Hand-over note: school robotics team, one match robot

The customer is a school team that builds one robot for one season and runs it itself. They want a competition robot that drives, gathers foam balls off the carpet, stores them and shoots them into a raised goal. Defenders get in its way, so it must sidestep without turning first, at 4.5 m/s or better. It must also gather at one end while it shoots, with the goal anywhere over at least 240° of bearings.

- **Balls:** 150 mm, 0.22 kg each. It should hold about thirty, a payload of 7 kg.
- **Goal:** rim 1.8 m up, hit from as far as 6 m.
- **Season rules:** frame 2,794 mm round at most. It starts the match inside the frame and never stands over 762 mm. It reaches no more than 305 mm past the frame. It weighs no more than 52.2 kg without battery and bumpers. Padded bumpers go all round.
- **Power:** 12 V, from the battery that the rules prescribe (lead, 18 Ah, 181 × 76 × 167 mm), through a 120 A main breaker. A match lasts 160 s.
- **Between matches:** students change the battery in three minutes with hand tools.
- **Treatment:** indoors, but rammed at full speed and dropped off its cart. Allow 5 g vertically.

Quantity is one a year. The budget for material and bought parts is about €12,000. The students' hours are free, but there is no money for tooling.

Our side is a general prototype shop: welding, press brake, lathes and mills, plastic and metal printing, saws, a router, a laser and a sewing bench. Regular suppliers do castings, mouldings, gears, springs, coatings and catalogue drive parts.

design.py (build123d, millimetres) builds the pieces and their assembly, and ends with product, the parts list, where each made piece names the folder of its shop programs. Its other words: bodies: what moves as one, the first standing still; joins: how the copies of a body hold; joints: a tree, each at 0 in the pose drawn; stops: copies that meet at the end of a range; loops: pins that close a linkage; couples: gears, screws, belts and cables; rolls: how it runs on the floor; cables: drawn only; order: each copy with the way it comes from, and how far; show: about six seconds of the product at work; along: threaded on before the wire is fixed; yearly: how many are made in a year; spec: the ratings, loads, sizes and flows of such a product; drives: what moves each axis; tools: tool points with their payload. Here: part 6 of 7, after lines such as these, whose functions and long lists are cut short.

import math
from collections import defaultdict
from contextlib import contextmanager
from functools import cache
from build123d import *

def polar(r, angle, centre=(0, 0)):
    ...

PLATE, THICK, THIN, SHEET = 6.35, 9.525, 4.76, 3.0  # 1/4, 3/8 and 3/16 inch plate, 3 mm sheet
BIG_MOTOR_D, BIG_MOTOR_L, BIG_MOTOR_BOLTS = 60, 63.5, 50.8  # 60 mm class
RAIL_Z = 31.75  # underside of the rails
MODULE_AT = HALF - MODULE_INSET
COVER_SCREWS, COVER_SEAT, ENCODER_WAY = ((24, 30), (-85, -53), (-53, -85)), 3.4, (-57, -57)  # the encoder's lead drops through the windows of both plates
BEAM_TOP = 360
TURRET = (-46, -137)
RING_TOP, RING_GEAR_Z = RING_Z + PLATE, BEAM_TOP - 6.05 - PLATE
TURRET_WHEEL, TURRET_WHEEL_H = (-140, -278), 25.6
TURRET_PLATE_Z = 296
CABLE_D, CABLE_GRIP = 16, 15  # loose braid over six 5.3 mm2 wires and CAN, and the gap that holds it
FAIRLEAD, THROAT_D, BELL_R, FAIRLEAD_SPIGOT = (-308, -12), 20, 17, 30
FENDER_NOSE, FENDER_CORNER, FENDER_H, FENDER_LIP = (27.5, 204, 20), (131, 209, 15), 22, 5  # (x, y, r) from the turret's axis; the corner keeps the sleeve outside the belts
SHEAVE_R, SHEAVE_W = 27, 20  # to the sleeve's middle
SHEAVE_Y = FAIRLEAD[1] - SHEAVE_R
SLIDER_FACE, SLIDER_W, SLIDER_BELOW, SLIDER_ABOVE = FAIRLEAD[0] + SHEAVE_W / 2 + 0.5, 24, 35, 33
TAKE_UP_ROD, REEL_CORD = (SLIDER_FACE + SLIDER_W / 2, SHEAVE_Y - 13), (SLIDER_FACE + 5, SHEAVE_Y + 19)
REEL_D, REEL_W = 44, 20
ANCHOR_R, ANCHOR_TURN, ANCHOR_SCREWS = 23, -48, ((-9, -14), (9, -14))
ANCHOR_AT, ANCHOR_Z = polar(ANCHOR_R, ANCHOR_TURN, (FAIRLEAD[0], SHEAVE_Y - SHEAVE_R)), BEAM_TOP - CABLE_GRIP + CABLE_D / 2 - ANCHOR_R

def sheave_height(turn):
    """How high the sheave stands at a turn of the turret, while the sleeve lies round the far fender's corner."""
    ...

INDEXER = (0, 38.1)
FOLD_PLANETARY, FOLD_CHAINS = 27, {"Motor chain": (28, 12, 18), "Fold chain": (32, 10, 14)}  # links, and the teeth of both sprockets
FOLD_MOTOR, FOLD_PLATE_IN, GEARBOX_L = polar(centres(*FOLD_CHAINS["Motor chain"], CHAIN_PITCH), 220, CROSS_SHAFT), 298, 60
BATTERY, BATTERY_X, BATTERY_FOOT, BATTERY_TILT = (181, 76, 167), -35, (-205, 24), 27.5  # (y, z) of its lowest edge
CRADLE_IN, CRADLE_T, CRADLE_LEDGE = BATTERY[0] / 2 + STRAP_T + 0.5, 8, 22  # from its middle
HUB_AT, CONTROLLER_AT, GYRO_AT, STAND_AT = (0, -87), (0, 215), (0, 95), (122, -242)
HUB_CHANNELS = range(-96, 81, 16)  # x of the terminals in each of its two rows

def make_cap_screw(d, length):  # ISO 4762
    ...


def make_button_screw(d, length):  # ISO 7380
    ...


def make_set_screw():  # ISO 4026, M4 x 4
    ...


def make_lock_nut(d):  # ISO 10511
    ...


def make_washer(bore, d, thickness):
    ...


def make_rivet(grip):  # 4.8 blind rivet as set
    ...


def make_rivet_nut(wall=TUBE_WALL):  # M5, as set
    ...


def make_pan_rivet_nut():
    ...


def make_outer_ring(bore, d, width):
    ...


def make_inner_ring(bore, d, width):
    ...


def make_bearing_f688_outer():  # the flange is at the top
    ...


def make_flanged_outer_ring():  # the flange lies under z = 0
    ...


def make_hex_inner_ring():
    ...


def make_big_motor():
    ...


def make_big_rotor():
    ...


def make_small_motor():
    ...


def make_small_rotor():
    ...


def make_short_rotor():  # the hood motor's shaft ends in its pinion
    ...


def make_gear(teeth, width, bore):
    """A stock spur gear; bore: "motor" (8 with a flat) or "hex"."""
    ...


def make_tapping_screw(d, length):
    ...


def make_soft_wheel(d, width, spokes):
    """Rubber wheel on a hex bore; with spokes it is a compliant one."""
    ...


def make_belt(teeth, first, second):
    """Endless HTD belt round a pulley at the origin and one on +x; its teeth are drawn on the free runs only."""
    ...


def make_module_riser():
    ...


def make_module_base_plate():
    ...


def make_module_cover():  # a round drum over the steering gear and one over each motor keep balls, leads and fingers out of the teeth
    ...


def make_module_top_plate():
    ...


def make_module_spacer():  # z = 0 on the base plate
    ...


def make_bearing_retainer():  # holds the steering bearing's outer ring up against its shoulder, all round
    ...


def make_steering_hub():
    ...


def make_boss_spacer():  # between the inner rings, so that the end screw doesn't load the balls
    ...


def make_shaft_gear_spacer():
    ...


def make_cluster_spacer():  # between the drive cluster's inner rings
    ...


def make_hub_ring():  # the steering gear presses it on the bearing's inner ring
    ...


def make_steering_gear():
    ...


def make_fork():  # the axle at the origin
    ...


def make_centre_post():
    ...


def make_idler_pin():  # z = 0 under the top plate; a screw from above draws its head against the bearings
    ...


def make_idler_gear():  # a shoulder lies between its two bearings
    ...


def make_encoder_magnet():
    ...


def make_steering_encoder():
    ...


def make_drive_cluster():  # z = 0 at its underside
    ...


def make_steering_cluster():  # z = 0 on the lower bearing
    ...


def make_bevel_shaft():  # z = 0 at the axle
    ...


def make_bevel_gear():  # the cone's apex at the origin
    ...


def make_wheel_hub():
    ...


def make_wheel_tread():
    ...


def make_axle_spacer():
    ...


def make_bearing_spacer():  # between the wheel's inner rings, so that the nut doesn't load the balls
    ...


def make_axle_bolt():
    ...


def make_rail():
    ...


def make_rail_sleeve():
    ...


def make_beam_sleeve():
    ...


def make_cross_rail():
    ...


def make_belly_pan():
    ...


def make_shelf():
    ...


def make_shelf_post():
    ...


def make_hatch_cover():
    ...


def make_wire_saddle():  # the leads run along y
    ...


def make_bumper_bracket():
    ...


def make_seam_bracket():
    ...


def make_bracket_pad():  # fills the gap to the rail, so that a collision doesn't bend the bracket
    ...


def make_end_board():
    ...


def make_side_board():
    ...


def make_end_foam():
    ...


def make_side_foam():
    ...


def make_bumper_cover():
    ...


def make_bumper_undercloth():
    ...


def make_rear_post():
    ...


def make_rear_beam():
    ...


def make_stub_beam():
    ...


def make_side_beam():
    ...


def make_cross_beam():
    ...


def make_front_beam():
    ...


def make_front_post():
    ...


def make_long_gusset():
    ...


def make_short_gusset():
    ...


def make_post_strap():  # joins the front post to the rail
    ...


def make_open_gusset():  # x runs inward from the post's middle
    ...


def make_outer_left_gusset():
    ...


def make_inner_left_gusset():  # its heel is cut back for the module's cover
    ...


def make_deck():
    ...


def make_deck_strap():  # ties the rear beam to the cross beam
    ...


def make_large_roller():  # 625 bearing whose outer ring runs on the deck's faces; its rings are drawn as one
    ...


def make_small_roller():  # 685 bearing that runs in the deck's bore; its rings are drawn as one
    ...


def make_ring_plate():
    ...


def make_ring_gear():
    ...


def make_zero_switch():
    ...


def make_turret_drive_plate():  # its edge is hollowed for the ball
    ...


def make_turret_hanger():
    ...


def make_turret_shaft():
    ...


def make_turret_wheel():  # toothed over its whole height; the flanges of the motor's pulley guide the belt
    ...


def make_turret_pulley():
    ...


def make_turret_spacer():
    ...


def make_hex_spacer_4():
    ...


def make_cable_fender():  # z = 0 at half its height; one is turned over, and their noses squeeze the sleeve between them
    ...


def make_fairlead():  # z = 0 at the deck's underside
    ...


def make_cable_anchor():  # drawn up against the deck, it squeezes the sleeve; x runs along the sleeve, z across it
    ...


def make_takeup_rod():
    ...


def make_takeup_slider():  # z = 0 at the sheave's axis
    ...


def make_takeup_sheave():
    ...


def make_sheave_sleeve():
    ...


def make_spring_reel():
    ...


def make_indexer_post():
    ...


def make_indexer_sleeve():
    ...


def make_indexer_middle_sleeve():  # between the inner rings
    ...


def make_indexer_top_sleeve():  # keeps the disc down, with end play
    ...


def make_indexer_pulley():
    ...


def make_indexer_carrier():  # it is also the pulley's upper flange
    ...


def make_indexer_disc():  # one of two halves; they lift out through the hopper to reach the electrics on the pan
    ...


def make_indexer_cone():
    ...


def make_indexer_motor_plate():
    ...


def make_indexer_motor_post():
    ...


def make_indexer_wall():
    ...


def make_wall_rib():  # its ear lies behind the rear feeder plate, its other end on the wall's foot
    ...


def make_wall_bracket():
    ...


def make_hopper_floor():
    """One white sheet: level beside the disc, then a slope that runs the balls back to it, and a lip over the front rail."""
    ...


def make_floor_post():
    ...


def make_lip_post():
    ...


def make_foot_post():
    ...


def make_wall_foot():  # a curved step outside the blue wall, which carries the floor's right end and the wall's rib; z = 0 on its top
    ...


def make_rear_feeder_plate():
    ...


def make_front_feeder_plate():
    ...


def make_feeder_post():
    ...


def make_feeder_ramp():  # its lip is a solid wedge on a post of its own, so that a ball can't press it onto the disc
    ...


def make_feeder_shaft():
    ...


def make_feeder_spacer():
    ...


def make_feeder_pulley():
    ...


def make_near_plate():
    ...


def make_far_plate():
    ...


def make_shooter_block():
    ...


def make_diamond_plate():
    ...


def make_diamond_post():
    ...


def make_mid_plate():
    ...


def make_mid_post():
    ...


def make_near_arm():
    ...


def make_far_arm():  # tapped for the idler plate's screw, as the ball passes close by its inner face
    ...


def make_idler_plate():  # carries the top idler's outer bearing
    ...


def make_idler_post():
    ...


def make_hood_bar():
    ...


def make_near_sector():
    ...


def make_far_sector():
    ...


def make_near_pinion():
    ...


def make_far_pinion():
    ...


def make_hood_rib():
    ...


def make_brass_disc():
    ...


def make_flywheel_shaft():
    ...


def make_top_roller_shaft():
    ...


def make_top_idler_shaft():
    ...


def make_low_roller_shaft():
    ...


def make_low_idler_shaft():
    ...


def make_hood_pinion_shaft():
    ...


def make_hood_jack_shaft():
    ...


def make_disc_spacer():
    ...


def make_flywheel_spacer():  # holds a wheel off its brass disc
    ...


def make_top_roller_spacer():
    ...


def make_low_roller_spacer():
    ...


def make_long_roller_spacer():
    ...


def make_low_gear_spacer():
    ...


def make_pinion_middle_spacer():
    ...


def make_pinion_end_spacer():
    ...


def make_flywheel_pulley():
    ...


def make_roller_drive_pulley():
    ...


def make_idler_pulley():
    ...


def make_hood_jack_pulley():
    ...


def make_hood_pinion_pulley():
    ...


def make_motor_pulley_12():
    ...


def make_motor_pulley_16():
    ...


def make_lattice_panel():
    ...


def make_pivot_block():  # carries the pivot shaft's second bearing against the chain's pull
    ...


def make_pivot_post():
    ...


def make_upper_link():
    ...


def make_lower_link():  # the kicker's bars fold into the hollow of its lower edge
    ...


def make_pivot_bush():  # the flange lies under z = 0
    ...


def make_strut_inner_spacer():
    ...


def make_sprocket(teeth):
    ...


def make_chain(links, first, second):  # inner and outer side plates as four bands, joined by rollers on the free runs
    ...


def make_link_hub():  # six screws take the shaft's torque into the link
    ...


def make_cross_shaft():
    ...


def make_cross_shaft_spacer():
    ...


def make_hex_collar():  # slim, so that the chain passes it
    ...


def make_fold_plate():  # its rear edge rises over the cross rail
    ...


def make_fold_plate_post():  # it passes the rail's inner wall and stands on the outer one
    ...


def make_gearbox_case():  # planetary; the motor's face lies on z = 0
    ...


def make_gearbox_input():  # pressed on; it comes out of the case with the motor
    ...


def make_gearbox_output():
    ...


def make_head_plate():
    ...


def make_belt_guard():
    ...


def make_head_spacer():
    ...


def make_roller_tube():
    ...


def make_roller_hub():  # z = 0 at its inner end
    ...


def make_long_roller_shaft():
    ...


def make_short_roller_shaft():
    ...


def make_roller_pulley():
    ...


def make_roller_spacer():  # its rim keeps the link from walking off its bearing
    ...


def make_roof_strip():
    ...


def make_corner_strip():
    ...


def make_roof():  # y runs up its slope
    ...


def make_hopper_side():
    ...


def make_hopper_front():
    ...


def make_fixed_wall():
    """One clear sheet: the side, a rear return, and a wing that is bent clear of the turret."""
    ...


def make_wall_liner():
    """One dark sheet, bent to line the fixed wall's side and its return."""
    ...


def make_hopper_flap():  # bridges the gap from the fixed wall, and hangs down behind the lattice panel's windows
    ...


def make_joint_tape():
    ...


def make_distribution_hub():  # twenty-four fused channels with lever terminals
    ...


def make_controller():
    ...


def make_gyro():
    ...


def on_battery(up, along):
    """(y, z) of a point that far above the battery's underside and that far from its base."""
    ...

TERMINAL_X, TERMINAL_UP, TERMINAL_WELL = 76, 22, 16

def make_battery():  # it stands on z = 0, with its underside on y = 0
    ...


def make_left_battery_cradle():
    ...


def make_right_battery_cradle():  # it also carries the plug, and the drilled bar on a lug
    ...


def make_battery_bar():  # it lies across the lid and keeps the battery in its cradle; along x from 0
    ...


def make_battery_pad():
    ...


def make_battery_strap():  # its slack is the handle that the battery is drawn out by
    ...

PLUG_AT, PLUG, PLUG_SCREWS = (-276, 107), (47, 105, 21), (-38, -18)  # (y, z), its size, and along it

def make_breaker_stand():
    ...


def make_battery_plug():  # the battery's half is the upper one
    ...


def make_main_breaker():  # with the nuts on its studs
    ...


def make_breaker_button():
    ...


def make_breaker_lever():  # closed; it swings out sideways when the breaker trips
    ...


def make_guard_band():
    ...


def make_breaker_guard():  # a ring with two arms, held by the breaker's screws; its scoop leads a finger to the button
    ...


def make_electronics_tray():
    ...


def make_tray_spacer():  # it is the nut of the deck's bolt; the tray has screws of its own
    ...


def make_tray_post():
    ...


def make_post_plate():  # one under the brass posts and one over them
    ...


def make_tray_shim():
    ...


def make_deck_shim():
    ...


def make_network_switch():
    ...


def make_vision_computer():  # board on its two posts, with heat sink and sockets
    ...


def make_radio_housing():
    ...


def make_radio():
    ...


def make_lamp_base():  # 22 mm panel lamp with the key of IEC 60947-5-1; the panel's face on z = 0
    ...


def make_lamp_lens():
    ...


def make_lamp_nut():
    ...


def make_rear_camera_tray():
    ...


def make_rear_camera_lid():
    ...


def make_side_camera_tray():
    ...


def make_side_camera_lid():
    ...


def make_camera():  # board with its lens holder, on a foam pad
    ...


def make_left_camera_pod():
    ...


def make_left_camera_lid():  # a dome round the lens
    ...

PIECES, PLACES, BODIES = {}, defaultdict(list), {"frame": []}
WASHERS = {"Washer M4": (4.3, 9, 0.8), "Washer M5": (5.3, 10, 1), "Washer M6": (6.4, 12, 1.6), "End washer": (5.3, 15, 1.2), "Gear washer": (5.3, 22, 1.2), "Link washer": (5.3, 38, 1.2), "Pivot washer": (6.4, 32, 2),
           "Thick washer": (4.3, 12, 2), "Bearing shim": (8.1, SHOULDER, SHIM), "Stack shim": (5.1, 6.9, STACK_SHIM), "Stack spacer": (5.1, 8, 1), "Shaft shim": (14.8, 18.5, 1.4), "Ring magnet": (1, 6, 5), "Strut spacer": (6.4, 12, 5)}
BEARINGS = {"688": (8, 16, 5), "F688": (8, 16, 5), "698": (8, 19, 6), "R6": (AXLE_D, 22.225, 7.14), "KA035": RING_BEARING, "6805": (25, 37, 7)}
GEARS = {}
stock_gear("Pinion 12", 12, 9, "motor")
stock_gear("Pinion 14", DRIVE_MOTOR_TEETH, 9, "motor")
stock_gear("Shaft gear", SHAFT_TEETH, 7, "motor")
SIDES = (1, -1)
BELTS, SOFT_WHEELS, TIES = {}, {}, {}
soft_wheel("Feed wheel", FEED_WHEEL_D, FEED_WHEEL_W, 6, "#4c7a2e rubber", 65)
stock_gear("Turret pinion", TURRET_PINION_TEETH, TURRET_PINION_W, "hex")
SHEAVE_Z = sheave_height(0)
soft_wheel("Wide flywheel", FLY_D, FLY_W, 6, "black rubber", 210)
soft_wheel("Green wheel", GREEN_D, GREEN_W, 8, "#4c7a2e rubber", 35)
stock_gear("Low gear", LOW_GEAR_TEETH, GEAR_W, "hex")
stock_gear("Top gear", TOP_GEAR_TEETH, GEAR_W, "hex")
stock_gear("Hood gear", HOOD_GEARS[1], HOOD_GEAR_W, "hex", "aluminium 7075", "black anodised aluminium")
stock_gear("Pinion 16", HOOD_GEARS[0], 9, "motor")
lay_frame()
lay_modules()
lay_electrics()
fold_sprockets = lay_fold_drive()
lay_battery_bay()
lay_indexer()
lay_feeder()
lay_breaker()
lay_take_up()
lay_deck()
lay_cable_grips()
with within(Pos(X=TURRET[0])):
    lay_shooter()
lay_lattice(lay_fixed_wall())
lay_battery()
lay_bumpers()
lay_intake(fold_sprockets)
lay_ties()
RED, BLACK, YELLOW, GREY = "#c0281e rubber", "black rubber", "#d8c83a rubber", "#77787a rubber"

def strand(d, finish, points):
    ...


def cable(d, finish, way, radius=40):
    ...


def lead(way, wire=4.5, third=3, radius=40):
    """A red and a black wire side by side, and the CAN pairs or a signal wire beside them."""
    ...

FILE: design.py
def front_row(channel):
    x, y = HUB_CHANNELS[channel], HUB_AT[1] + 51
    return [(x, y, 45), (x, y + 17, 45)]


def rear_row(channel, out=17):
    x, y = HUB_CHANNELS[channel], HUB_AT[1] - 51
    return [(x, y, 45), (x, y - out, 45)]


def over_cross_rail(x, z=65):
    return [(x, INDEXER[1] - 26, z), (x, INDEXER[1] + 26, z)]


def past_battery(y, z, x=-166):
    """From the hub's rear row to the left, and aft round the feeder's leg."""
    return [(-120, y, z), (x, y - 4, z), (x, -212, z + 6)]


def to_encoder(turn):
    """Up through the plates of a module, and under its cover to the encoder."""
    module = Rot(Z=turn) * Pos(MODULE_AT, MODULE_AT)
    return [(*(module * Pos(x, y, z)).position, 8) for x, y, z in ((-72, -72, 62), (*ENCODER_WAY, 78), (*ENCODER_WAY, 152.4), (-22, -40, 152.4), (0, -28, 155.5), (0, -13, 155.5))]


def round_wheel(z):
    """A braided sleeve's way on the hung plate, round the turret's toothed wheel and on toward the tray."""
    return [(-116, -338, z), *[(*polar(COIL_R / math.cos(math.radians(15)), a, TURRET_WHEEL), z) for a in (-50, -25)], (-76, -262, z), (-40, -262, z), (0, -290, z)]


def to_sleeve(z):
    """From the left post along the hung plate's edge, and on through a braided sleeve."""
    return [(-188, -353, 292), (-150, -352, 305), (-128, -346, z), *round_wheel(z)]


def to_controller(x):
    return [(x, 110, 62), (x, CONTROLLER_AT[1] - 71.5, 62)]


def on_turret(x, y, z, *radius):
    return TURRET[0] + x, TURRET[1] + y, z, *radius


COIL_D, COIL_R, COIL_Z = 14, 57, (TURRET_PLATE_Z + PLATE + 7.5, TURRET_PLATE_Z + PLATE + 21.5)
LOOM = [(-166, -216, 150), (-160, -232, 176), (-168, -290, 206), (-190, -330, 240), (-196, -342, 272)]  # the sleeved leads that climb the left post
RISER, SLEEVE_Z = polar(ANCHOR_R, ANCHOR_TURN, ANCHOR_AT), RING_TOP + FENDER_H / 2
SLEEVE_Y = FENDER_NOSE[1] + FENDER_NOSE[2] + CABLE_D / 2
TURRET_SLEEVE = [(-208, -37, 43), (*RISER, 43), (*RISER, ANCHOR_Z + ANCHOR_R), (FAIRLEAD[0], SHEAVE_Y - SHEAVE_R, ANCHOR_Z + ANCHOR_R),
                 "take-up", (FAIRLEAD[0], SHEAVE_Y - SHEAVE_R, SHEAVE_Z - SHEAVE_R), (*FAIRLEAD, SHEAVE_Z - SHEAVE_R), "frame", (*FAIRLEAD, BEAM_TOP + BELL_R + CABLE_D / 2 + 1, BELL_R + CABLE_D / 2 + 1),
                 "turret", on_turret(-FENDER_CORNER[0] - 8.6, SLEEVE_Y, SLEEVE_Z, FENDER_CORNER[2] + CABLE_D / 2), on_turret(0, SLEEVE_Y, SLEEVE_Z, FENDER_NOSE[2] + CABLE_D / 2), on_turret(0, 176, SLEEVE_Z)]
REEL_LINE = [(*REEL_CORD, RAIL_Z + REEL_D * 0.76), "take-up", (*REEL_CORD, SHEAVE_Z + SLIDER_ABOVE - 5)]
LEADS = {
    "front right drive": [*front_row(9), *over_cross_rail(58), (152, 105, 39), (152, 165, 39), (176, 228, 53), (180, 253.5, 53)],
    "front right steer": [*front_row(10), *over_cross_rail(69), (130, 100, 38), (170, 112, 38, 20), (170, 183, 40), (260.6, 183.2, 43)],
    "front left drive": [*front_row(4), *over_cross_rail(-58), (-185, 125, 39), (-185, 187.5, 42), (-225, 187.5, 53), (-252.6, 187.5, 53)],
    "front left steer": [*front_row(5), *over_cross_rail(-47), (-168, 128, 39), (-168, 200, 39), (-183.2, 235, 43), (-183.2, 260.6, 43)],
    "rear left drive": [*rear_row(2, 24), *past_battery(-164, 50), (-176, -236, 53), (-180, -253.5, 53)],
    "rear left steer": [*rear_row(1, 28), (-150, -166, 38), (-185, -183, 38), (-235, -183.2, 43), (-260.6, -183.2, 43)],
    "rear right drive": [*rear_row(8, 20), (150, -158, 39), (215, -165, 45), (232, -180, 53), (253.5, -180, 53)],
    "rear right steer": [*rear_row(7, 30), (120, -168, 39), (190, -176, 39), (190, -222, 39), (183.2, -240, 43), (183.2, -260.6, 43)],
    "indexer motor": [*rear_row(0, 20), (-145, -158, 43), (-165, -140, 43), (-198, -140, 43)],
    "feeder motor": [*rear_row(9, 20), (120, -158, 49), (196, -166, 49), (196, -178, 120), (185, -160, 304), (150.7, -152, 304)],
    "turret motor": [*rear_row(3, 26), *past_battery(-164, 62), *LOOM, (-190, -355, 297), (-110, -355, 297),
                     (-32, -353, 296), (-28, -305, 286), (-164, -262, 282), (-160, -150, 282), (-162, -126, 262), (-170, -126, 232), (-173.6, -109, 232)],
    "fold motor": [*front_row(11), *over_cross_rail(80), (110, FOLD_MOTOR[0], 65), (FOLD_PLATE_IN - GEARBOX_L - BIG_MOTOR_L, FOLD_MOTOR[0], 65)],
    "controller supply": [*front_row(8), *over_cross_rail(34), *to_controller(0)],
    "roller motor": [*front_row(3), *over_cross_rail(-69), (-130, 72, 50), (-255, 72, 50), (-266, 72, 100), (-336, 57, 104), (-336, 57, 198), (-288, 100, 208), "left upper link",
                     (-291, 155, 211), (-291, 335, 262), (-291, 378, 335), (-291, 318, 455), "head", (-290, 425, 377), (-290, 470, 386), (-290, 600, 410), (-160, 600, 397), (-60, 600, 389), (110, 606, 389),
                     (150, 612, 375), (170, 612, 322), (188, 585, 322), (206.5, 585, 322)],  # its bow pays out as the intake folds
}
TURRET_LEADS = {  # all three run in the sleeve
    "flywheel motor": [*front_row(0), (-135, -12, 43), (-182, -12, 43), *TURRET_SLEEVE[1:-1], on_turret(0, 170, SLEEVE_Z), on_turret(-20, 172, 412), on_turret(-43.5, 172, 412)],
    "second flywheel motor": [*front_row(1), (-135, -2, 43), (-170, -2, 43), *TURRET_SLEEVE[1:-1], on_turret(0, 166, SLEEVE_Z), on_turret(-8, 174, 474), on_turret(-43.5, 174, 474)],
    "hood motor": [*front_row(2), (-110, 8, 43), (-158, 8, 43), *TURRET_SLEEVE[1:-1], on_turret(0, 163, SLEEVE_Z), on_turret(32, 163, 398)],
}
THIN_LEADS = {
    "front right encoder": [*front_row(7), *over_cross_rail(46), (148, 112, 48), (160, 160, 48), *to_encoder(0)],
    "front left encoder": [*front_row(6), *over_cross_rail(-37), (-156, 135, 48), (-160, 185, 48), *to_encoder(90)],
    "rear left encoder": [*rear_row(4, 30), (-120, -170, 56), (-180, -174, 56), *to_encoder(180)],
    "rear right encoder": [*rear_row(10, 16), (150, -154, 36), (196, -172, 40), (216, -182, 60), *to_encoder(270)],
    "gyro lead": [(-73, 200, 62), (-100, 200, 62), (-100, 130, 39), (-60, 95, 39), (-22.5, 95, 39)],
    "switch supply": [*rear_row(5, 32), *past_battery(-171, 66), *LOOM, *to_sleeve(COIL_Z[0]), (40, -292, 306), (120, -285, 305), (144, -285, 305)],
    "computer supply": [*rear_row(6, 32), *past_battery(-171, 70), *LOOM, *to_sleeve(COIL_Z[1]), (30, -296, 326), (150, -240, 326), (250, -226, 323), (250, -244, 323)],
}
CAMERA_LEADS = {
    "rear camera": [(293.9, -329.5, 273), (308, -330, 275), (308, -316, 277), (290, -311, 300), (290, -311, 329), (219, -308, 321), (219, -293, 329), (227.5, -293, 329)],
    "side camera": [(329.5, -293.9, 273), (330, -308, 275), (316, -308, 277), (292, -308, 300), (292, -308, 331), (221, -304, 320), (217, -285, 329), (227.5, -285, 329)],
    "left camera": [(-275, -311, 206), (-283, -299, 206), (-262, -286, 220), (-222, -310, 262), (-204, -316, 272), (-196, -340, 274), *to_sleeve(COIL_Z[1]), (30, -300, 328), (57, -289, 326),
                    (227.5, -289, 326)],
}
PLUG_X, PLUG_TOP, PLUG_FOOT = BATTERY_X + CRADLE_IN + CRADLE_T + 10, PLUG_AT[1] + PLUG[1] / 2, PLUG_AT[1] - PLUG[1] / 2
PLUS_Y, MINUS_Y = PLUG_AT[0] - 11, PLUG_AT[0] + 11


def from_terminal(side):
    x, end = BATTERY_X + side * TERMINAL_X, BATTERY[2]
    return [(x, *on_battery(TERMINAL_UP, end - 10)), (x, *on_battery(TERMINAL_UP + 2, end + 6))]


BATTERY_PLUS = [*from_terminal(1), (100, -348, 122), (118, -346, 150), (108, -338, 244), (PLUG_X + 4, PLUS_Y - 14, 214), (PLUG_X, PLUS_Y, 180), (PLUG_X, PLUS_Y, PLUG_TOP)]
BATTERY_MINUS = [*from_terminal(-1), (-90, *on_battery(40, BATTERY[2] + 6)), (60, *on_battery(40, BATTERY[2] + 6)), (126, -330, 128), (127, -324, 182), (92, -314, 192), (PLUG_X + 6, MINUS_Y - 14, 205), (PLUG_X, MINUS_Y, 178), (PLUG_X, MINUS_Y, PLUG_TOP)]
PLUG_TO_BREAKER = [(PLUG_X, PLUS_Y, PLUG_FOOT), (PLUG_X, PLUS_Y, 37), (112, -287, 37), (107, -268, 90), (107, -268, 125.8)]
BREAKER_TO_HUB = [(140, -272, 187.5), (170, -280, 178), (222, -298, 168), (232, -250, 168), (204, -186, 170), (204, -186, 62), (164, -148, 44), (152, -99, 44), (110, -99, 45)]
PLUG_TO_HUB = [(PLUG_X, MINUS_Y, PLUG_FOOT), (PLUG_X, MINUS_Y, 37), (154, -262, 37), (156, -240, 38), (203, -232, 49), (203, -175, 49), (166, -135, 38), (166, -75, 40), (110, -75, 45)]
NETWORK_LEAD = [(329, -327, 388.4), (329, -385, 388.4), (275, -380, 378), (215, -352, 388), (203, -356, 345), (210, -354, 312), (246, -346, 308), (246, -235, 303), (206, -225, 305), (206, -270, 305)]
PAST_THE_WALL_CLIP = [(322, -130, 385), (310, -96, 320), (292, -94, 262), (250, -58, 222), (252, -105, 192)]
CONTROLLER_NETWORK = [(329, -251, 388.4), (329, -170, 391), *PAST_THE_WALL_CLIP, (255, -200, 194), (250, -280, 226), (228, -322, 200), (232, -326, 163), (246, -262, 165), (218, -180, 172, 12), (218, -178, 52),
                      (176, -136, 48), (180, -30, 40), *over_cross_rail(58, 75), *to_controller(30)]
RADIO_SUPPLY = [(311, -243, 375), (311, -180, 375), *[(x + 6, y - 3, z - 3) for x, y, z in PAST_THE_WALL_CLIP], (250, -165, 190), (214, -170, 150), (214, -168, 50), (140, -162, 48), *rear_row(11, 24)[::-1]]
LAMP_LEAD = [(317, -208, 397), (317, -208, 384), (336, -182, 378), (340, -180, 327), (346, -225, 306), (356, -290, 304), (356, -305, 250), (335, -290, 200), (226, -172, 174, 12), (226, -172, 56),
             (180, -140, 38), (190, -30, 38), *over_cross_rail(69, 75), *to_controller(46)]
COMPUTER_NETWORK = [(222, -270, 305), (222, -221, 305), (193, -218, 326), (202, -272, 330), (227.5, -272, 330)]
ZERO_SWITCH_LEAD = [(-33, -297, 368.2), (-10, -297, 368.2), (-2, -300, 340), (8, -300, 330), *to_sleeve(COIL_Z[1])[::-1], *LOOM[::-1], *past_battery(-160, 66)[:0:-1],
                    (-142, -130, 62), (-142, -20, 62), *over_cross_rail(-80), *to_controller(-30)]
ROOF_SLEEVE = ["head", (-290, 445, 381), (-290, 470, 386), (-290, 600, 410), (-160, 600, 397), (-60, 600, 389), (50, 604, 389), (100, 606, 389)]
SPARE_LEAD = ["head", (-240, 606, 408), (-205, 618, 420), (-165, 618, 490), (-60, 618, 490), (-20, 618, 395), (10, 608, 392)]  # slack of a signal lead in the sleeve, drawn by itself


def tie_on(points, near, d, finish, length=4.8):
    """The band of a cable tie, or a connector's shell, round a cable at the nearest of its points."""
    body, point, heading = min(points, key=lambda p: (p[1] - Vector(near)).length)
    strand(d + 2, finish, [(body, point + heading * side * length / 2, heading) for side in SIDES])


def lay_cables():
    leads = {name: lead(way) for name, way in {**LEADS, **TURRET_LEADS}.items()}
    for name, way in THIN_LEADS.items():
        lead(way, 1.8, 0 if "supply" in name else 1.8)
    for way in CAMERA_LEADS.values():
        cable(2.6, BLACK, way)
    tie_on(cable(CABLE_D, "black fabric", TURRET_SLEEVE), TURRET_SLEEVE[-1], CABLE_D, "black plastic")  # the tie stops behind the fenders' noses
    cable(1, "steel", REEL_LINE)
    cable(CABLE_D, "black fabric", LOOM)
    for z in COIL_Z:
        cable(COIL_D, "#26262a fabric", round_wheel(z))
    cable(8, BLACK, PLUG_TO_HUB, 60)
    for finish, way, radius, boot in ((RED, BATTERY_PLUS, 200, 12), (BLACK, BATTERY_MINUS, 60, 12), (RED, PLUG_TO_BREAKER[::-1], 60, 12), (RED, BREAKER_TO_HUB, 200, 15)):
        _, lug, heading = cable(8, finish, way, radius)[0]
        cable(boot, finish, [lug, lug + heading * boot])  # a boot over each live lug
    for finish, way, tie in (("#1e86dc rubber", NETWORK_LEAD, (204, -355, 347)), ("#d9a5ab rubber", CONTROLLER_NETWORK, PAST_THE_WALL_CLIP[3])):
        points = cable(5.6, finish, way, 200)
        _, socket, heading = points[0]
        cable(10.5, finish, [socket, socket + heading * 34])  # the RJ45 plug in its boot
        tie_on(points, tie, 5.6, "#e6e032 plastic")
    for x in (-125, -75):
        tie_on(leads["turret motor"], (x, -355, 297), 10, "#e6e032 plastic")
    for near in ((-175, -355, 297), (-29, -325, 290)):
        tie_on(leads["turret motor"], near, 10, "white plastic", 24)  # keyed CAN connectors
    cable(5.2, GREY, RADIO_SUPPLY, 200)
    lead(LAMP_LEAD, 1.7, 0, 200)
    cable(5, GREY, COMPUTER_NETWORK)
    lead(ZERO_SWITCH_LEAD, 1.3, 1.3)
    sleeve = cable(20, "black fabric", ROOF_SLEEVE, 64)
    for near in ((-290, 489, 390), (-290, 535, 398), (-176, 600, 398), (-66, 600, 388), (50, 604, 388)):
        tie_on(sleeve, near, 20, "#e8484c plastic")
    cable(5, GREY, SPARE_LEAD, 200)


def aim(turn):
    """A turn of the turret, with the sheave where the sleeve draws it."""
    return {"turret": turn, "take-up": sheave_height(turn) - SHEAVE_Z}


lay_cables()

if __name__ == "__main__":
    assembly = Compound(children=[
        *[at * make_belly_pan() for at in PLACES["Belly pan"]],  # Belly pan
        *[at * make_rail() for at in PLACES["Rail"]],  # Rail
        *[at * make_cross_rail() for at in PLACES["Cross rail"]],  # Cross rail
        *[at * make_rivet(4.6) for at in PLACES["Rivet grip 4.6"]],  # Rivet grip 4.6
        *[at * make_rivet_nut() for at in PLACES["Rivet nut"]],  # Rivet nut
        *[at * make_pan_rivet_nut() for at in PLACES["Pan rivet nut"]],  # Pan rivet nut
        *[at * make_rail_sleeve() for at in PLACES["Rail sleeve"]],  # Rail sleeve
        *[at * make_beam_sleeve() for at in PLACES["Beam sleeve"]],  # Beam sleeve
        *[at * make_wire_saddle() for at in PLACES["Wire saddle"]],  # Wire saddle
        *[at * make_module_riser() for at in PLACES["Module riser"]],  # Module riser
        *[at * make_module_base_plate() for at in PLACES["Module base plate"]],  # Module base plate
        *[at * make_outer_ring(*BEARINGS["KA035"]) for at in PLACES["Bearing KA035 outer"]],  # Bearing KA035 outer
        *[at * make_inner_ring(*BEARINGS["KA035"]) for at in PLACES["Bearing KA035 inner"]],  # Bearing KA035 inner
        *[at * make_bearing_retainer() for at in PLACES["Bearing retainer"]],  # Bearing retainer
        *[at * make_button_screw(4, 12) for at in PLACES["Button screw M4x12"]],  # Button screw M4x12
        *[at * make_module_spacer() for at in PLACES["Module spacer"]],  # Module spacer
        *[at * make_washer(*WASHERS["Washer M5"]) for at in PLACES["Washer M5"]],  # Washer M5
        *[at * make_button_screw(5, 12) for at in PLACES["Button screw M5x12"]],  # Button screw M5x12
        *[at * make_bearing_f688_outer() for at in PLACES["Bearing F688 outer"]],  # Bearing F688 outer
        *[at * make_inner_ring(*BEARINGS["F688"]) for at in PLACES["Bearing F688 inner"]],  # Bearing F688 inner
        *[at * make_steering_hub() for at in PLACES["Steering hub"]],  # Steering hub
        *[at * make_centre_post() for at in PLACES["Centre post"]],  # Centre post
        *[at * make_outer_ring(*BEARINGS["698"]) for at in PLACES["Bearing 698 outer"]],  # Bearing 698 outer
        *[at * make_inner_ring(*BEARINGS["698"]) for at in PLACES["Bearing 698 inner"]],  # Bearing 698 inner
        *[at * make_boss_spacer() for at in PLACES["Boss spacer"]],  # Boss spacer
        *[at * make_hub_ring() for at in PLACES["Hub ring"]],  # Hub ring
        *[at * make_steering_gear() for at in PLACES["Steering gear"]],  # Steering gear
        *[at * make_bevel_shaft() for at in PLACES["Bevel shaft"]],  # Bevel shaft
        *[at * make_wheel_hub() for at in PLACES["Wheel hub"]],  # Wheel hub
        *[at * make_wheel_tread() for at in PLACES["Wheel tread"]],  # Wheel tread
        *[at * make_outer_ring(*BEARINGS["R6"]) for at in PLACES["Bearing R6 outer"]],  # Bearing R6 outer
        *[at * make_inner_ring(*BEARINGS["R6"]) for at in PLACES["Bearing R6 inner"]],  # Bearing R6 inner
        *[at * make_bearing_spacer() for at in PLACES["Bearing spacer"]],  # Bearing spacer
        *[at * make_bevel_gear() for at in PLACES["Bevel gear"]],  # Bevel gear
        *[at * make_button_screw(5, 16) for at in PLACES["Button screw M5x16"]],  # Button screw M5x16
        *[at * make_axle_spacer() for at in PLACES["Axle spacer"]],  # Axle spacer
        *[at * make_fork() for at in PLACES["Fork"]],  # Fork
        *[at * make_axle_bolt() for at in PLACES["Axle bolt"]],  # Axle bolt
        *[at * make_lock_nut(8) for at in PLACES["Lock nut M8"]],  # Lock nut M8
        *[at * make_button_screw(5, 30) for at in PLACES["Button screw M5x30"]],  # Button screw M5x30

        *[at * make_shaft_gear_spacer() for at in PLACES["Shaft gear spacer"]],  # Shaft gear spacer
        *[at * make_gear(*GEARS["Shaft gear"]) for at in PLACES["Shaft gear"]],  # Shaft gear
        *[at * make_washer(*WASHERS["Washer M4"]) for at in PLACES["Washer M4"]],  # Washer M4
        *[at * make_button_screw(4, 8) for at in PLACES["Button screw M4x8"]],  # Button screw M4x8
        *[at * make_drive_cluster() for at in PLACES["Drive cluster"]],  # Drive cluster
        *[at * make_outer_ring(*BEARINGS["688"]) for at in PLACES["Bearing 688 outer"]],  # Bearing 688 outer
        *[at * make_inner_ring(*BEARINGS["688"]) for at in PLACES["Bearing 688 inner"]],  # Bearing 688 inner
        *[at * make_cluster_spacer() for at in PLACES["Cluster spacer"]],  # Cluster spacer
        *[at * make_washer(*WASHERS["Bearing shim"]) for at in PLACES["Bearing shim"]],  # Bearing shim
        *[at * make_encoder_magnet() for at in PLACES["Encoder magnet"]],  # Encoder magnet
        *[at * make_big_motor() for at in PLACES["Big motor"]],  # Big motor
        *[at * make_big_rotor() for at in PLACES["Big rotor"]],  # Big rotor
        *[at * make_small_motor() for at in PLACES["Small motor"]],  # Small motor
        *[at * make_small_rotor() for at in PLACES["Small rotor"]],  # Small rotor
        *[at * make_washer(*WASHERS["Motor spacer 22"]) for at in PLACES["Motor spacer 22"]],  # Motor spacer 22
        *[at * make_gear(*GEARS["Pinion 14"]) for at in PLACES["Pinion 14"]],  # Pinion 14
        *[at * make_gear(*GEARS["Pinion 12"]) for at in PLACES["Pinion 12"]],  # Pinion 12
        *[at * make_steering_cluster() for at in PLACES["Steering cluster"]],  # Steering cluster
        *[at * make_module_top_plate() for at in PLACES["Module top plate"]],  # Module top plate
        *[at * make_idler_gear() for at in PLACES["Idler gear"]],  # Idler gear
        *[at * make_idler_pin() for at in PLACES["Idler pin"]],  # Idler pin
        *[at * make_steering_encoder() for at in PLACES["Steering encoder"]],  # Steering encoder
        *[at * make_button_screw(3, 8) for at in PLACES["Button screw M3x8"]],  # Button screw M3x8
        *[at * make_cap_screw(5, 100) for at in PLACES["Cap screw M5x100"]],  # Cap screw M5x100
        *[at * make_lock_nut(5) for at in PLACES["Lock nut M5"]],  # Lock nut M5
        *[at * make_module_cover() for at in PLACES["Module cover"]],  # Module cover
        *[at * make_shelf() for at in PLACES["Shelf"]],  # Shelf
        *[at * make_distribution_hub() for at in PLACES["Distribution hub"]],  # Distribution hub
        *[at * make_button_screw(5, 10) for at in PLACES["Button screw M5x10"]],  # Button screw M5x10
        *[at * make_shelf_post() for at in PLACES["Shelf post"]],  # Shelf post
        *[at * make_controller() for at in PLACES["Controller"]],  # Controller
        *[at * make_gyro() for at in PLACES["Gyro"]],  # Gyro
        *[at * make_hatch_cover() for at in PLACES["Hatch cover"]],  # Hatch cover
        *[at * make_fold_plate_post() for at in PLACES["Fold plate post"]],  # Fold plate post
        *[at * make_fold_plate() for at in PLACES["Fold plate"]],  # Fold plate
        *[at * make_flanged_outer_ring() for at in PLACES["Flanged outer ring"]],  # Flanged outer ring
        *[at * make_hex_inner_ring() for at in PLACES["Hex inner ring"]],  # Hex inner ring
        *[at * make_cross_shaft() for at in PLACES["Cross shaft"]],  # Cross shaft
        *[at * make_hex_collar() for at in PLACES["Hex collar"]],  # Hex collar
        *[at * make_set_screw() for at in PLACES["Set screw"]],  # Set screw
        *[at * make_gearbox_case() for at in PLACES["Gearbox case"]],  # Gearbox case
        *[at * make_gearbox_input() for at in PLACES["Gearbox input"]],  # Gearbox input
        *[at * make_gearbox_output() for at in PLACES["Gearbox output"]],  # Gearbox output
        *[at * make_sprocket(12) for at in PLACES["Sprocket 12"]],  # Sprocket 12
        *[at * make_sprocket(18) for at in PLACES["Sprocket 18"]],  # Sprocket 18
        *[at * make_washer(*WASHERS["Gear washer"]) for at in PLACES["Gear washer"]],  # Gear washer
        *[at * make_chain(*FOLD_CHAINS["Motor chain"]) for at in PLACES["Motor chain"]],  # Motor chain
        *[at * make_cross_shaft_spacer() for at in PLACES["Cross shaft spacer"]],  # Cross shaft spacer
        *[at * make_sprocket(10) for at in PLACES["Sprocket 10"]],  # Sprocket 10
        *[at * make_cap_screw(5, 50) for at in PLACES["Cap screw M5x50"]],  # Cap screw M5x50
        *[at * make_left_battery_cradle() for at in PLACES["Left battery cradle"]],  # Left battery cradle
        *[at * make_right_battery_cradle() for at in PLACES["Right battery cradle"]],  # Right battery cradle
        *[at * make_cap_screw(5, 30) for at in PLACES["Cap screw M5x30"]],  # Cap screw M5x30
        *[at * make_battery_plug() for at in PLACES["Battery plug"]],  # Battery plug
        *[at * make_tapping_screw(3.5, 25) for at in PLACES["Tapping screw 3.5x25"]],  # Tapping screw 3.5x25
        *[at * make_tapping_screw(4.8, 16) for at in PLACES["Tapping screw 4.8x16"]],  # Tapping screw 4.8x16
        *[at * make_indexer_motor_plate() for at in PLACES["Indexer motor plate"]],  # Indexer motor plate
        *[at * make_washer(*WASHERS["Motor spacer 2"]) for at in PLACES["Motor spacer 2"]],  # Motor spacer 2
        *[at * make_indexer_motor_post() for at in PLACES["Indexer motor post"]],  # Indexer motor post
        *[at * make_floor_post() for at in PLACES["Floor post"]],  # Floor post
        *[at * make_lip_post() for at in PLACES["Lip post"]],  # Lip post
        *[at * make_foot_post() for at in PLACES["Foot post"]],  # Foot post
        *[at * make_indexer_post() for at in PLACES["Indexer post"]],  # Indexer post
        *[at * make_button_screw(5, 40) for at in PLACES["Button screw M5x40"]],  # Button screw M5x40
        *[at * make_indexer_sleeve() for at in PLACES["Indexer sleeve"]],  # Indexer sleeve
        *[at * make_indexer_pulley() for at in PLACES["Indexer pulley"]],  # Indexer pulley
        *[at * make_motor_pulley_12() for at in PLACES["Motor pulley 12"]],  # Motor pulley 12
        *[at * make_belt(*BELTS["Belt 166 on 84 and 12"]) for at in PLACES["Belt 166 on 84 and 12"]],  # Belt 166 on 84 and 12
        *[at * make_outer_ring(*BEARINGS["6805"]) for at in PLACES["Bearing 6805 outer"]],  # Bearing 6805 outer
        *[at * make_inner_ring(*BEARINGS["6805"]) for at in PLACES["Bearing 6805 inner"]],  # Bearing 6805 inner
        *[at * make_indexer_carrier() for at in PLACES["Indexer carrier"]],  # Indexer carrier
        *[at * make_button_screw(4, 20) for at in PLACES["Button screw M4x20"]],  # Button screw M4x20
        *[at * make_lock_nut(4) for at in PLACES["Lock nut M4"]],  # Lock nut M4
        *[at * make_indexer_cone() for at in PLACES["Indexer cone"]],  # Indexer cone
        *[at * make_button_screw(3, 6) for at in PLACES["Button screw M3x6"]],  # Button screw M3x6
        *[at * make_indexer_middle_sleeve() for at in PLACES["Indexer middle sleeve"]],  # Indexer middle sleeve
        *[at * make_washer(*WASHERS["Motor spacer 17.5"]) for at in PLACES["Motor spacer 17.5"]],  # Motor spacer 17.5
        *[at * make_indexer_top_sleeve() for at in PLACES["Indexer top sleeve"]],  # Indexer top sleeve
        *[at * make_wall_bracket() for at in PLACES["Wall bracket"]],  # Wall bracket
        *[at * make_rivet(6.2) for at in PLACES["Rivet grip 6.2"]],  # Rivet grip 6.2
        *[at * make_rivet(4.8) for at in PLACES["Rivet grip 4.8"]],  # Rivet grip 4.8
        *[at * make_indexer_wall() for at in PLACES["Indexer wall"]],  # Indexer wall
        *[at * make_rivet(5.2) for at in PLACES["Rivet grip 5.2"]],  # Rivet grip 5.2
        *[at * make_indexer_disc() for at in PLACES["Indexer disc"]],  # Indexer disc
        *[at * make_wall_foot() for at in PLACES["Wall foot"]],  # Wall foot
        *[at * make_hopper_floor() for at in PLACES["Hopper floor"]],  # Hopper floor
        *[at * make_rear_feeder_plate() for at in PLACES["Rear feeder plate"]],  # Rear feeder plate
        *[at * make_feeder_post() for at in PLACES["Feeder post"]],  # Feeder post
        *[at * make_feeder_ramp() for at in PLACES["Feeder ramp"]],  # Feeder ramp
        *[at * make_feeder_shaft() for at in PLACES["Feeder shaft"]],  # Feeder shaft
        *[at * make_feeder_spacer() for at in PLACES["Feeder spacer"]],  # Feeder spacer
        *[at * make_soft_wheel(*SOFT_WHEELS["Feed wheel"]) for at in PLACES["Feed wheel"]],  # Feed wheel
        *[at * make_front_feeder_plate() for at in PLACES["Front feeder plate"]],  # Front feeder plate
        *[at * make_washer(*WASHERS["Motor spacer 8"]) for at in PLACES["Motor spacer 8"]],  # Motor spacer 8
        *[at * make_feeder_pulley() for at in PLACES["Feeder pulley"]],  # Feeder pulley
        *[at * make_belt(*BELTS["Belt 56 on 36 and 12"]) for at in PLACES["Belt 56 on 36 and 12"]],  # Belt 56 on 36 and 12
        *[at * make_washer(*WASHERS["Motor spacer 11.5"]) for at in PLACES["Motor spacer 11.5"]],  # Motor spacer 11.5
        *[at * make_washer(*WASHERS["End washer"]) for at in PLACES["End washer"]],  # End washer
        *[at * make_cap_screw(5, 16) for at in PLACES["Cap screw M5x16"]],  # Cap screw M5x16
        *[at * make_wall_rib() for at in PLACES["Wall rib"]],  # Wall rib
        *[at * make_button_screw(4, 16) for at in PLACES["Button screw M4x16"]],  # Button screw M4x16
        *[at * make_button_screw(5, 25) for at in PLACES["Button screw M5x25"]],  # Button screw M5x25
        *[at * make_tapping_screw(3.5, 13) for at in PLACES["Tapping screw 3.5x13"]],  # Tapping screw 3.5x13
        *[at * make_breaker_stand() for at in PLACES["Breaker stand"]],  # Breaker stand
        *[at * make_main_breaker() for at in PLACES["Main breaker"]],  # Main breaker
        *[at * make_breaker_button() for at in PLACES["Breaker button"]],  # Breaker button
        *[at * make_breaker_lever() for at in PLACES["Breaker lever"]],  # Breaker lever
        *[at * make_breaker_guard() for at in PLACES["Breaker guard"]],  # Breaker guard
        *[at * make_tapping_screw(4.2, 38) for at in PLACES["Tapping screw 4.2x38"]],  # Tapping screw 4.2x38
        *[at * make_guard_band() for at in PLACES["Guard band"]],  # Guard band
        *[at * make_spring_reel() for at in PLACES["Spring reel"]],  # Spring reel
        *[at * make_takeup_rod() for at in PLACES["Takeup rod"]],  # Takeup rod
        *[at * make_takeup_slider() for at in PLACES["Takeup slider"]],  # Takeup slider
        *[at * make_sheave_sleeve() for at in PLACES["Sheave sleeve"]],  # Sheave sleeve
        *[at * make_takeup_sheave() for at in PLACES["Takeup sheave"]],  # Takeup sheave
        *[at * make_button_screw(5, 55) for at in PLACES["Button screw M5x55"]],  # Button screw M5x55
        *[at * make_ring_gear() for at in PLACES["Ring gear"]],  # Ring gear
        *[at * make_washer(*WASHERS["Stack spacer"]) for at in PLACES["Stack spacer"]],  # Stack spacer
        *[at * make_large_roller() for at in PLACES["Large roller"]],  # Large roller
        *[at * make_washer(*WASHERS["Stack shim"]) for at in PLACES["Stack shim"]],  # Stack shim
        *[at * make_small_roller() for at in PLACES["Small roller"]],  # Small roller
        *[at * make_deck() for at in PLACES["Deck"]],  # Deck
        *[at * make_turret_shaft() for at in PLACES["Turret shaft"]],  # Turret shaft
        *[at * make_zero_switch() for at in PLACES["Zero switch"]],  # Zero switch
        *[at * make_ring_plate() for at in PLACES["Ring plate"]],  # Ring plate
        *[at * make_washer(*WASHERS["Ring magnet"]) for at in PLACES["Ring magnet"]],  # Ring magnet
        *[at * make_fairlead() for at in PLACES["Fairlead"]],  # Fairlead
        *[at * make_rear_beam() for at in PLACES["Rear beam"]],  # Rear beam
        *[at * make_stub_beam() for at in PLACES["Stub beam"]],  # Stub beam
        *[at * make_side_beam() for at in PLACES["Side beam"]],  # Side beam
        *[at * make_cross_beam() for at in PLACES["Cross beam"]],  # Cross beam
        *[at * make_front_beam() for at in PLACES["Front beam"]],  # Front beam
        *[at * make_deck_strap() for at in PLACES["Deck strap"]],  # Deck strap
        *[at * make_cap_screw(5, 40) for at in PLACES["Cap screw M5x40"]],  # Cap screw M5x40
        *[at * make_cap_screw(5, 45) for at in PLACES["Cap screw M5x45"]],  # Cap screw M5x45
        *[at * make_rear_post() for at in PLACES["Rear post"]],  # Rear post
        *[at * make_front_post() for at in PLACES["Front post"]],  # Front post
        *[at * make_tray_spacer() for at in PLACES["Tray spacer"]],  # Tray spacer
        *[at * make_deck_shim() for at in PLACES["Deck shim"]],  # Deck shim
        *[at * make_post_plate() for at in PLACES["Post plate"]],  # Post plate
        *[at * make_tray_post() for at in PLACES["Tray post"]],  # Tray post
        *[at * make_tray_shim() for at in PLACES["Tray shim"]],  # Tray shim
        *[at * make_electronics_tray() for at in PLACES["Electronics tray"]],  # Electronics tray
        *[at * make_network_switch() for at in PLACES["Network switch"]],  # Network switch
        *[at * make_vision_computer() for at in PLACES["Vision computer"]],  # Vision computer
        *[at * make_cap_screw(4, 50) for at in PLACES["Cap screw M4x50"]],  # Cap screw M4x50
        *[at * make_radio() for at in PLACES["Radio"]],  # Radio
        *[at * make_radio_housing() for at in PLACES["Radio housing"]],  # Radio housing
        *[at * make_lamp_base() for at in PLACES["Lamp base"]],  # Lamp base
        *[at * make_lamp_lens() for at in PLACES["Lamp lens"]],  # Lamp lens
        *[at * make_lamp_nut() for at in PLACES["Lamp nut"]],  # Lamp nut
        *[at * make_cap_screw(4, 10) for at in PLACES["Cap screw M4x10"]],  # Cap screw M4x10
        *[at * make_rear_camera_tray() for at in PLACES["Rear camera tray"]],  # Rear camera tray
        *[at * make_camera() for at in PLACES["Camera"]],  # Camera
        *[at * make_rear_camera_lid() for at in PLACES["Rear camera lid"]],  # Rear camera lid
        *[at * make_long_gusset() for at in PLACES["Long gusset"]],  # Long gusset
        *[at * make_side_camera_tray() for at in PLACES["Side camera tray"]],  # Side camera tray
        *[at * make_side_camera_lid() for at in PLACES["Side camera lid"]],  # Side camera lid
        *[at * make_left_camera_pod() for at in PLACES["Left camera pod"]],  # Left camera pod
        *[at * make_left_camera_lid() for at in PLACES["Left camera lid"]],  # Left camera lid
        *[at * make_short_gusset() for at in PLACES["Short gusset"]],  # Short gusset
        *[at * make_hex_spacer_4() for at in PLACES["Hex spacer 4"]],  # Hex spacer 4
        *[at * make_gear(*GEARS["Turret pinion"]) for at in PLACES["Turret pinion"]],  # Turret pinion
        *[at * make_washer(*WASHERS["Shaft shim"]) for at in PLACES["Shaft shim"]],  # Shaft shim
        *[at * make_turret_pulley() for at in PLACES["Turret pulley"]],  # Turret pulley
        *[at * make_belt(*BELTS["Belt 50 on 24 and 24"]) for at in PLACES["Belt 50 on 24 and 24"]],  # Belt 50 on 24 and 24
        *[at * make_turret_spacer() for at in PLACES["Turret spacer"]],  # Turret spacer
        *[at * make_turret_drive_plate() for at in PLACES["Turret drive plate"]],  # Turret drive plate
        *[at * make_washer(*WASHERS["Motor spacer 18"]) for at in PLACES["Motor spacer 18"]],  # Motor spacer 18
        *[at * make_turret_wheel() for at in PLACES["Turret wheel"]],  # Turret wheel
        *[at * make_belt(*BELTS["Belt 115 on 60 and 12"]) for at in PLACES["Belt 115 on 60 and 12"]],  # Belt 115 on 60 and 12
        *[at * make_washer(*WASHERS["Motor spacer 1.5"]) for at in PLACES["Motor spacer 1.5"]],  # Motor spacer 1.5
        *[at * make_turret_hanger() for at in PLACES["Turret hanger"]],  # Turret hanger
        *[at * make_cap_screw(5, 80) for at in PLACES["Cap screw M5x80"]],  # Cap screw M5x80
        *[at * make_inner_left_gusset() for at in PLACES["Inner left gusset"]],  # Inner left gusset
        *[at * make_rivet(7.9) for at in PLACES["Rivet grip 7.9"]],  # Rivet grip 7.9
        *[at * make_post_strap() for at in PLACES["Post strap"]],  # Post strap
        *[at * make_open_gusset() for at in PLACES["Open gusset"]],  # Open gusset
        *[at * make_outer_left_gusset() for at in PLACES["Outer left gusset"]],  # Outer left gusset
        *[at * make_cable_anchor() for at in PLACES["Cable anchor"]],  # Cable anchor
        *[at * make_tapping_screw(4.2, 19) for at in PLACES["Tapping screw 4.2x19"]],  # Tapping screw 4.2x19
        *[at * make_cable_fender() for at in PLACES["Cable fender"]],  # Cable fender
        *[at * make_washer(*WASHERS["Thick washer"]) for at in PLACES["Thick washer"]],  # Thick washer
        *[at * make_button_screw(4, 30) for at in PLACES["Button screw M4x30"]],  # Button screw M4x30
        *[at * make_shooter_block() for at in PLACES["Shooter block"]],  # Shooter block
        *[at * make_button_screw(5, 18) for at in PLACES["Button screw M5x18"]],  # Button screw M5x18
        *[at * make_far_plate() for at in PLACES["Far plate"]],  # Far plate
        *[at * make_far_arm() for at in PLACES["Far arm"]],  # Far arm
        *[at * make_flywheel_shaft() for at in PLACES["Flywheel shaft"]],  # Flywheel shaft
        *[at * make_disc_spacer() for at in PLACES["Disc spacer"]],  # Disc spacer
        *[at * make_brass_disc() for at in PLACES["Brass disc"]],  # Brass disc
        *[at * make_flywheel_spacer() for at in PLACES["Flywheel spacer"]],  # Flywheel spacer
        *[at * make_soft_wheel(*SOFT_WHEELS["Wide flywheel"]) for at in PLACES["Wide flywheel"]],  # Wide flywheel
        *[at * make_top_roller_shaft() for at in PLACES["Top roller shaft"]],  # Top roller shaft
        *[at * make_top_idler_shaft() for at in PLACES["Top idler shaft"]],  # Top idler shaft
        *[at * make_far_sector() for at in PLACES["Far sector"]],  # Far sector
        *[at * make_hood_rib() for at in PLACES["Hood rib"]],  # Hood rib
        *[at * make_top_roller_spacer() for at in PLACES["Top roller spacer"]],  # Top roller spacer
        *[at * make_soft_wheel(*SOFT_WHEELS["Green wheel"]) for at in PLACES["Green wheel"]],  # Green wheel
        *[at * make_near_sector() for at in PLACES["Near sector"]],  # Near sector
        *[at * make_hood_bar() for at in PLACES["Hood bar"]],  # Hood bar
        *[at * make_near_arm() for at in PLACES["Near arm"]],  # Near arm
        *[at * make_gear(*GEARS["Top gear"]) for at in PLACES["Top gear"]],  # Top gear
        *[at * make_roller_drive_pulley() for at in PLACES["Roller drive pulley"]],  # Roller drive pulley
        *[at * make_idler_pulley() for at in PLACES["Idler pulley"]],  # Idler pulley
        *[at * make_belt(*BELTS["Belt 88 on 18 and 18"]) for at in PLACES["Belt 88 on 18 and 18"]],  # Belt 88 on 18 and 18
        *[at * make_idler_post() for at in PLACES["Idler post"]],  # Idler post
        *[at * make_idler_plate() for at in PLACES["Idler plate"]],  # Idler plate
        *[at * make_cap_screw(5, 35) for at in PLACES["Cap screw M5x35"]],  # Cap screw M5x35
        *[at * make_low_roller_spacer() for at in PLACES["Low roller spacer"]],  # Low roller spacer
        *[at * make_low_roller_shaft() for at in PLACES["Low roller shaft"]],  # Low roller shaft
        *[at * make_long_roller_spacer() for at in PLACES["Long roller spacer"]],  # Long roller spacer
        *[at * make_pinion_end_spacer() for at in PLACES["Pinion end spacer"]],  # Pinion end spacer
        *[at * make_far_pinion() for at in PLACES["Far pinion"]],  # Far pinion
        *[at * make_pinion_middle_spacer() for at in PLACES["Pinion middle spacer"]],  # Pinion middle spacer
        *[at * make_near_pinion() for at in PLACES["Near pinion"]],  # Near pinion
        *[at * make_hood_pinion_shaft() for at in PLACES["Hood pinion shaft"]],  # Hood pinion shaft
        *[at * make_low_idler_shaft() for at in PLACES["Low idler shaft"]],  # Low idler shaft
        *[at * make_belt(*BELTS["Belt 91 on 18 and 18"]) for at in PLACES["Belt 91 on 18 and 18"]],  # Belt 91 on 18 and 18
        *[at * make_mid_plate() for at in PLACES["Mid plate"]],  # Mid plate
        *[at * make_hood_jack_shaft() for at in PLACES["Hood jack shaft"]],  # Hood jack shaft
        *[at * make_hood_pinion_pulley() for at in PLACES["Hood pinion pulley"]],  # Hood pinion pulley
        *[at * make_hood_jack_pulley() for at in PLACES["Hood jack pulley"]],  # Hood jack pulley
        *[at * make_belt(*BELTS["Belt 55 on 24 and 15"]) for at in PLACES["Belt 55 on 24 and 15"]],  # Belt 55 on 24 and 15
        *[at * make_mid_post() for at in PLACES["Mid post"]],  # Mid post
        *[at * make_near_plate() for at in PLACES["Near plate"]],  # Near plate
        *[at * make_short_rotor() for at in PLACES["Short rotor"]],  # Short rotor
        *[at * make_gear(*GEARS["Low gear"]) for at in PLACES["Low gear"]],  # Low gear
        *[at * make_low_gear_spacer() for at in PLACES["Low gear spacer"]],  # Low gear spacer
        *[at * make_diamond_post() for at in PLACES["Diamond post"]],  # Diamond post
        *[at * make_diamond_plate() for at in PLACES["Diamond plate"]],  # Diamond plate
        *[at * make_gear(*GEARS["Hood gear"]) for at in PLACES["Hood gear"]],  # Hood gear
        *[at * make_washer(*WASHERS["Motor spacer 5.5"]) for at in PLACES["Motor spacer 5.5"]],  # Motor spacer 5.5
        *[at * make_gear(*GEARS["Pinion 16"]) for at in PLACES["Pinion 16"]],  # Pinion 16
        *[at * make_washer(*WASHERS["Motor spacer 7.5"]) for at in PLACES["Motor spacer 7.5"]],  # Motor spacer 7.5
        *[at * make_flywheel_pulley() for at in PLACES["Flywheel pulley"]],  # Flywheel pulley
        *[at * make_motor_pulley_16() for at in PLACES["Motor pulley 16"]],  # Motor pulley 16
        *[at * make_belt(*BELTS["Belt 132 on 20 and 16"]) for at in PLACES["Belt 132 on 20 and 16"]],  # Belt 132 on 20 and 16
        *[at * make_washer(*WASHERS["Motor spacer 19"]) for at in PLACES["Motor spacer 19"]],  # Motor spacer 19
        *[at * make_belt(*BELTS["Belt 41 on 16 and 16"]) for at in PLACES["Belt 41 on 16 and 16"]],  # Belt 41 on 16 and 16
        *[at * make_washer(*WASHERS["Motor spacer 0.5"]) for at in PLACES["Motor spacer 0.5"]],  # Motor spacer 0.5
        *[at * make_fixed_wall() for at in PLACES["Fixed wall"]],  # Fixed wall
        *[at * make_wall_liner() for at in PLACES["Wall liner"]],  # Wall liner
        *[at * make_rivet(6.4) for at in PLACES["Rivet grip 6.4"]],  # Rivet grip 6.4
        *[at * make_lattice_panel() for at in PLACES["Lattice panel"]],  # Lattice panel
        *[at * make_pivot_post() for at in PLACES["Pivot post"]],  # Pivot post
        *[at * make_pivot_block() for at in PLACES["Pivot block"]],  # Pivot block
        *[at * make_hopper_flap() for at in PLACES["Hopper flap"]],  # Hopper flap
        *[at * make_joint_tape() for at in PLACES["Joint tape"]],  # Joint tape
        *[at * make_battery() for at in PLACES["Battery"]],  # Battery
        *[at * make_battery_strap() for at in PLACES["Battery strap"]],  # Battery strap
        *[at * make_battery_bar() for at in PLACES["Battery bar"]],  # Battery bar
        *[at * make_battery_pad() for at in PLACES["Battery pad"]],  # Battery pad
        *[at * make_seam_bracket() for at in PLACES["Seam bracket"]],  # Seam bracket
        *[at * make_cap_screw(5, 60) for at in PLACES["Cap screw M5x60"]],  # Cap screw M5x60
        *[at * make_end_board() for at in PLACES["End board"]],  # End board
        *[at * make_side_board() for at in PLACES["Side board"]],  # Side board
        *[at * make_end_foam() for at in PLACES["End foam"]],  # End foam
        *[at * make_side_foam() for at in PLACES["Side foam"]],  # Side foam
        *[at * make_bumper_undercloth() for at in PLACES["Bumper undercloth"]],  # Bumper undercloth
        *[at * make_bumper_cover() for at in PLACES["Bumper cover"]],  # Bumper cover
        *[at * make_bumper_bracket() for at in PLACES["Bumper bracket"]],  # Bumper bracket
        *[at * make_bracket_pad() for at in PLACES["Bracket pad"]],  # Bracket pad
        *[at * make_roller_tube() for at in PLACES["Roller tube"]],  # Roller tube
        *[at * make_roller_hub() for at in PLACES["Roller hub"]],  # Roller hub
        *[at * make_long_roller_shaft() for at in PLACES["Long roller shaft"]],  # Long roller shaft
        *[at * make_short_roller_shaft() for at in PLACES["Short roller shaft"]],  # Short roller shaft
        *[at * make_head_plate() for at in PLACES["Head plate"]],  # Head plate
        *[at * make_button_screw(5, 14) for at in PLACES["Button screw M5x14"]],  # Button screw M5x14
        *[at * make_washer(*WASHERS["Motor spacer 4.5"]) for at in PLACES["Motor spacer 4.5"]],  # Motor spacer 4.5
        *[at * make_roller_pulley() for at in PLACES["Roller pulley"]],  # Roller pulley
        *[at * make_belt(*BELTS["Belt 57 on 24 and 12"]) for at in PLACES["Belt 57 on 24 and 12"]],  # Belt 57 on 24 and 12
        *[at * make_belt(*BELTS["Belt 61 on 24 and 24"]) for at in PLACES["Belt 61 on 24 and 24"]],  # Belt 61 on 24 and 24
        *[at * make_belt(*BELTS["Belt 64 on 24 and 24"]) for at in PLACES["Belt 64 on 24 and 24"]],  # Belt 64 on 24 and 24
        *[at * make_washer(*WASHERS["Motor spacer 15"]) for at in PLACES["Motor spacer 15"]],  # Motor spacer 15
        *[at * make_head_spacer() for at in PLACES["Head spacer"]],  # Head spacer
        *[at * make_belt_guard() for at in PLACES["Belt guard"]],  # Belt guard
        *[at * make_cap_screw(4, 45) for at in PLACES["Cap screw M4x45"]],  # Cap screw M4x45
        *[at * make_roller_spacer() for at in PLACES["Roller spacer"]],  # Roller spacer
        *[at * make_upper_link() for at in PLACES["Upper link"]],  # Upper link
        *[at * make_link_hub() for at in PLACES["Link hub"]],  # Link hub
        *[at * make_lower_link() for at in PLACES["Lower link"]],  # Lower link
        *[at * make_pivot_bush() for at in PLACES["Pivot bush"]],  # Pivot bush
        *[at * make_washer(*WASHERS["Link washer"]) for at in PLACES["Link washer"]],  # Link washer
        *[at * make_strut_inner_spacer() for at in PLACES["Strut inner spacer"]],  # Strut inner spacer
        *[at * make_washer(*WASHERS["Washer M6"]) for at in PLACES["Washer M6"]],  # Washer M6
        *[at * make_button_screw(6, 20) for at in PLACES["Button screw M6x20"]],  # Button screw M6x20
        *[at * make_roof_strip() for at in PLACES["Roof strip"]],  # Roof strip
        *[at * make_corner_strip() for at in PLACES["Corner strip"]],  # Corner strip
        *[at * make_hopper_side() for at in PLACES["Hopper side"]],  # Hopper side
        *[at * make_cap_screw(4, 55) for at in PLACES["Cap screw M4x55"]],  # Cap screw M4x55
        *[at * make_roof() for at in PLACES["Roof"]],  # Roof
        *[at * make_hopper_front() for at in PLACES["Hopper front"]],  # Hopper front
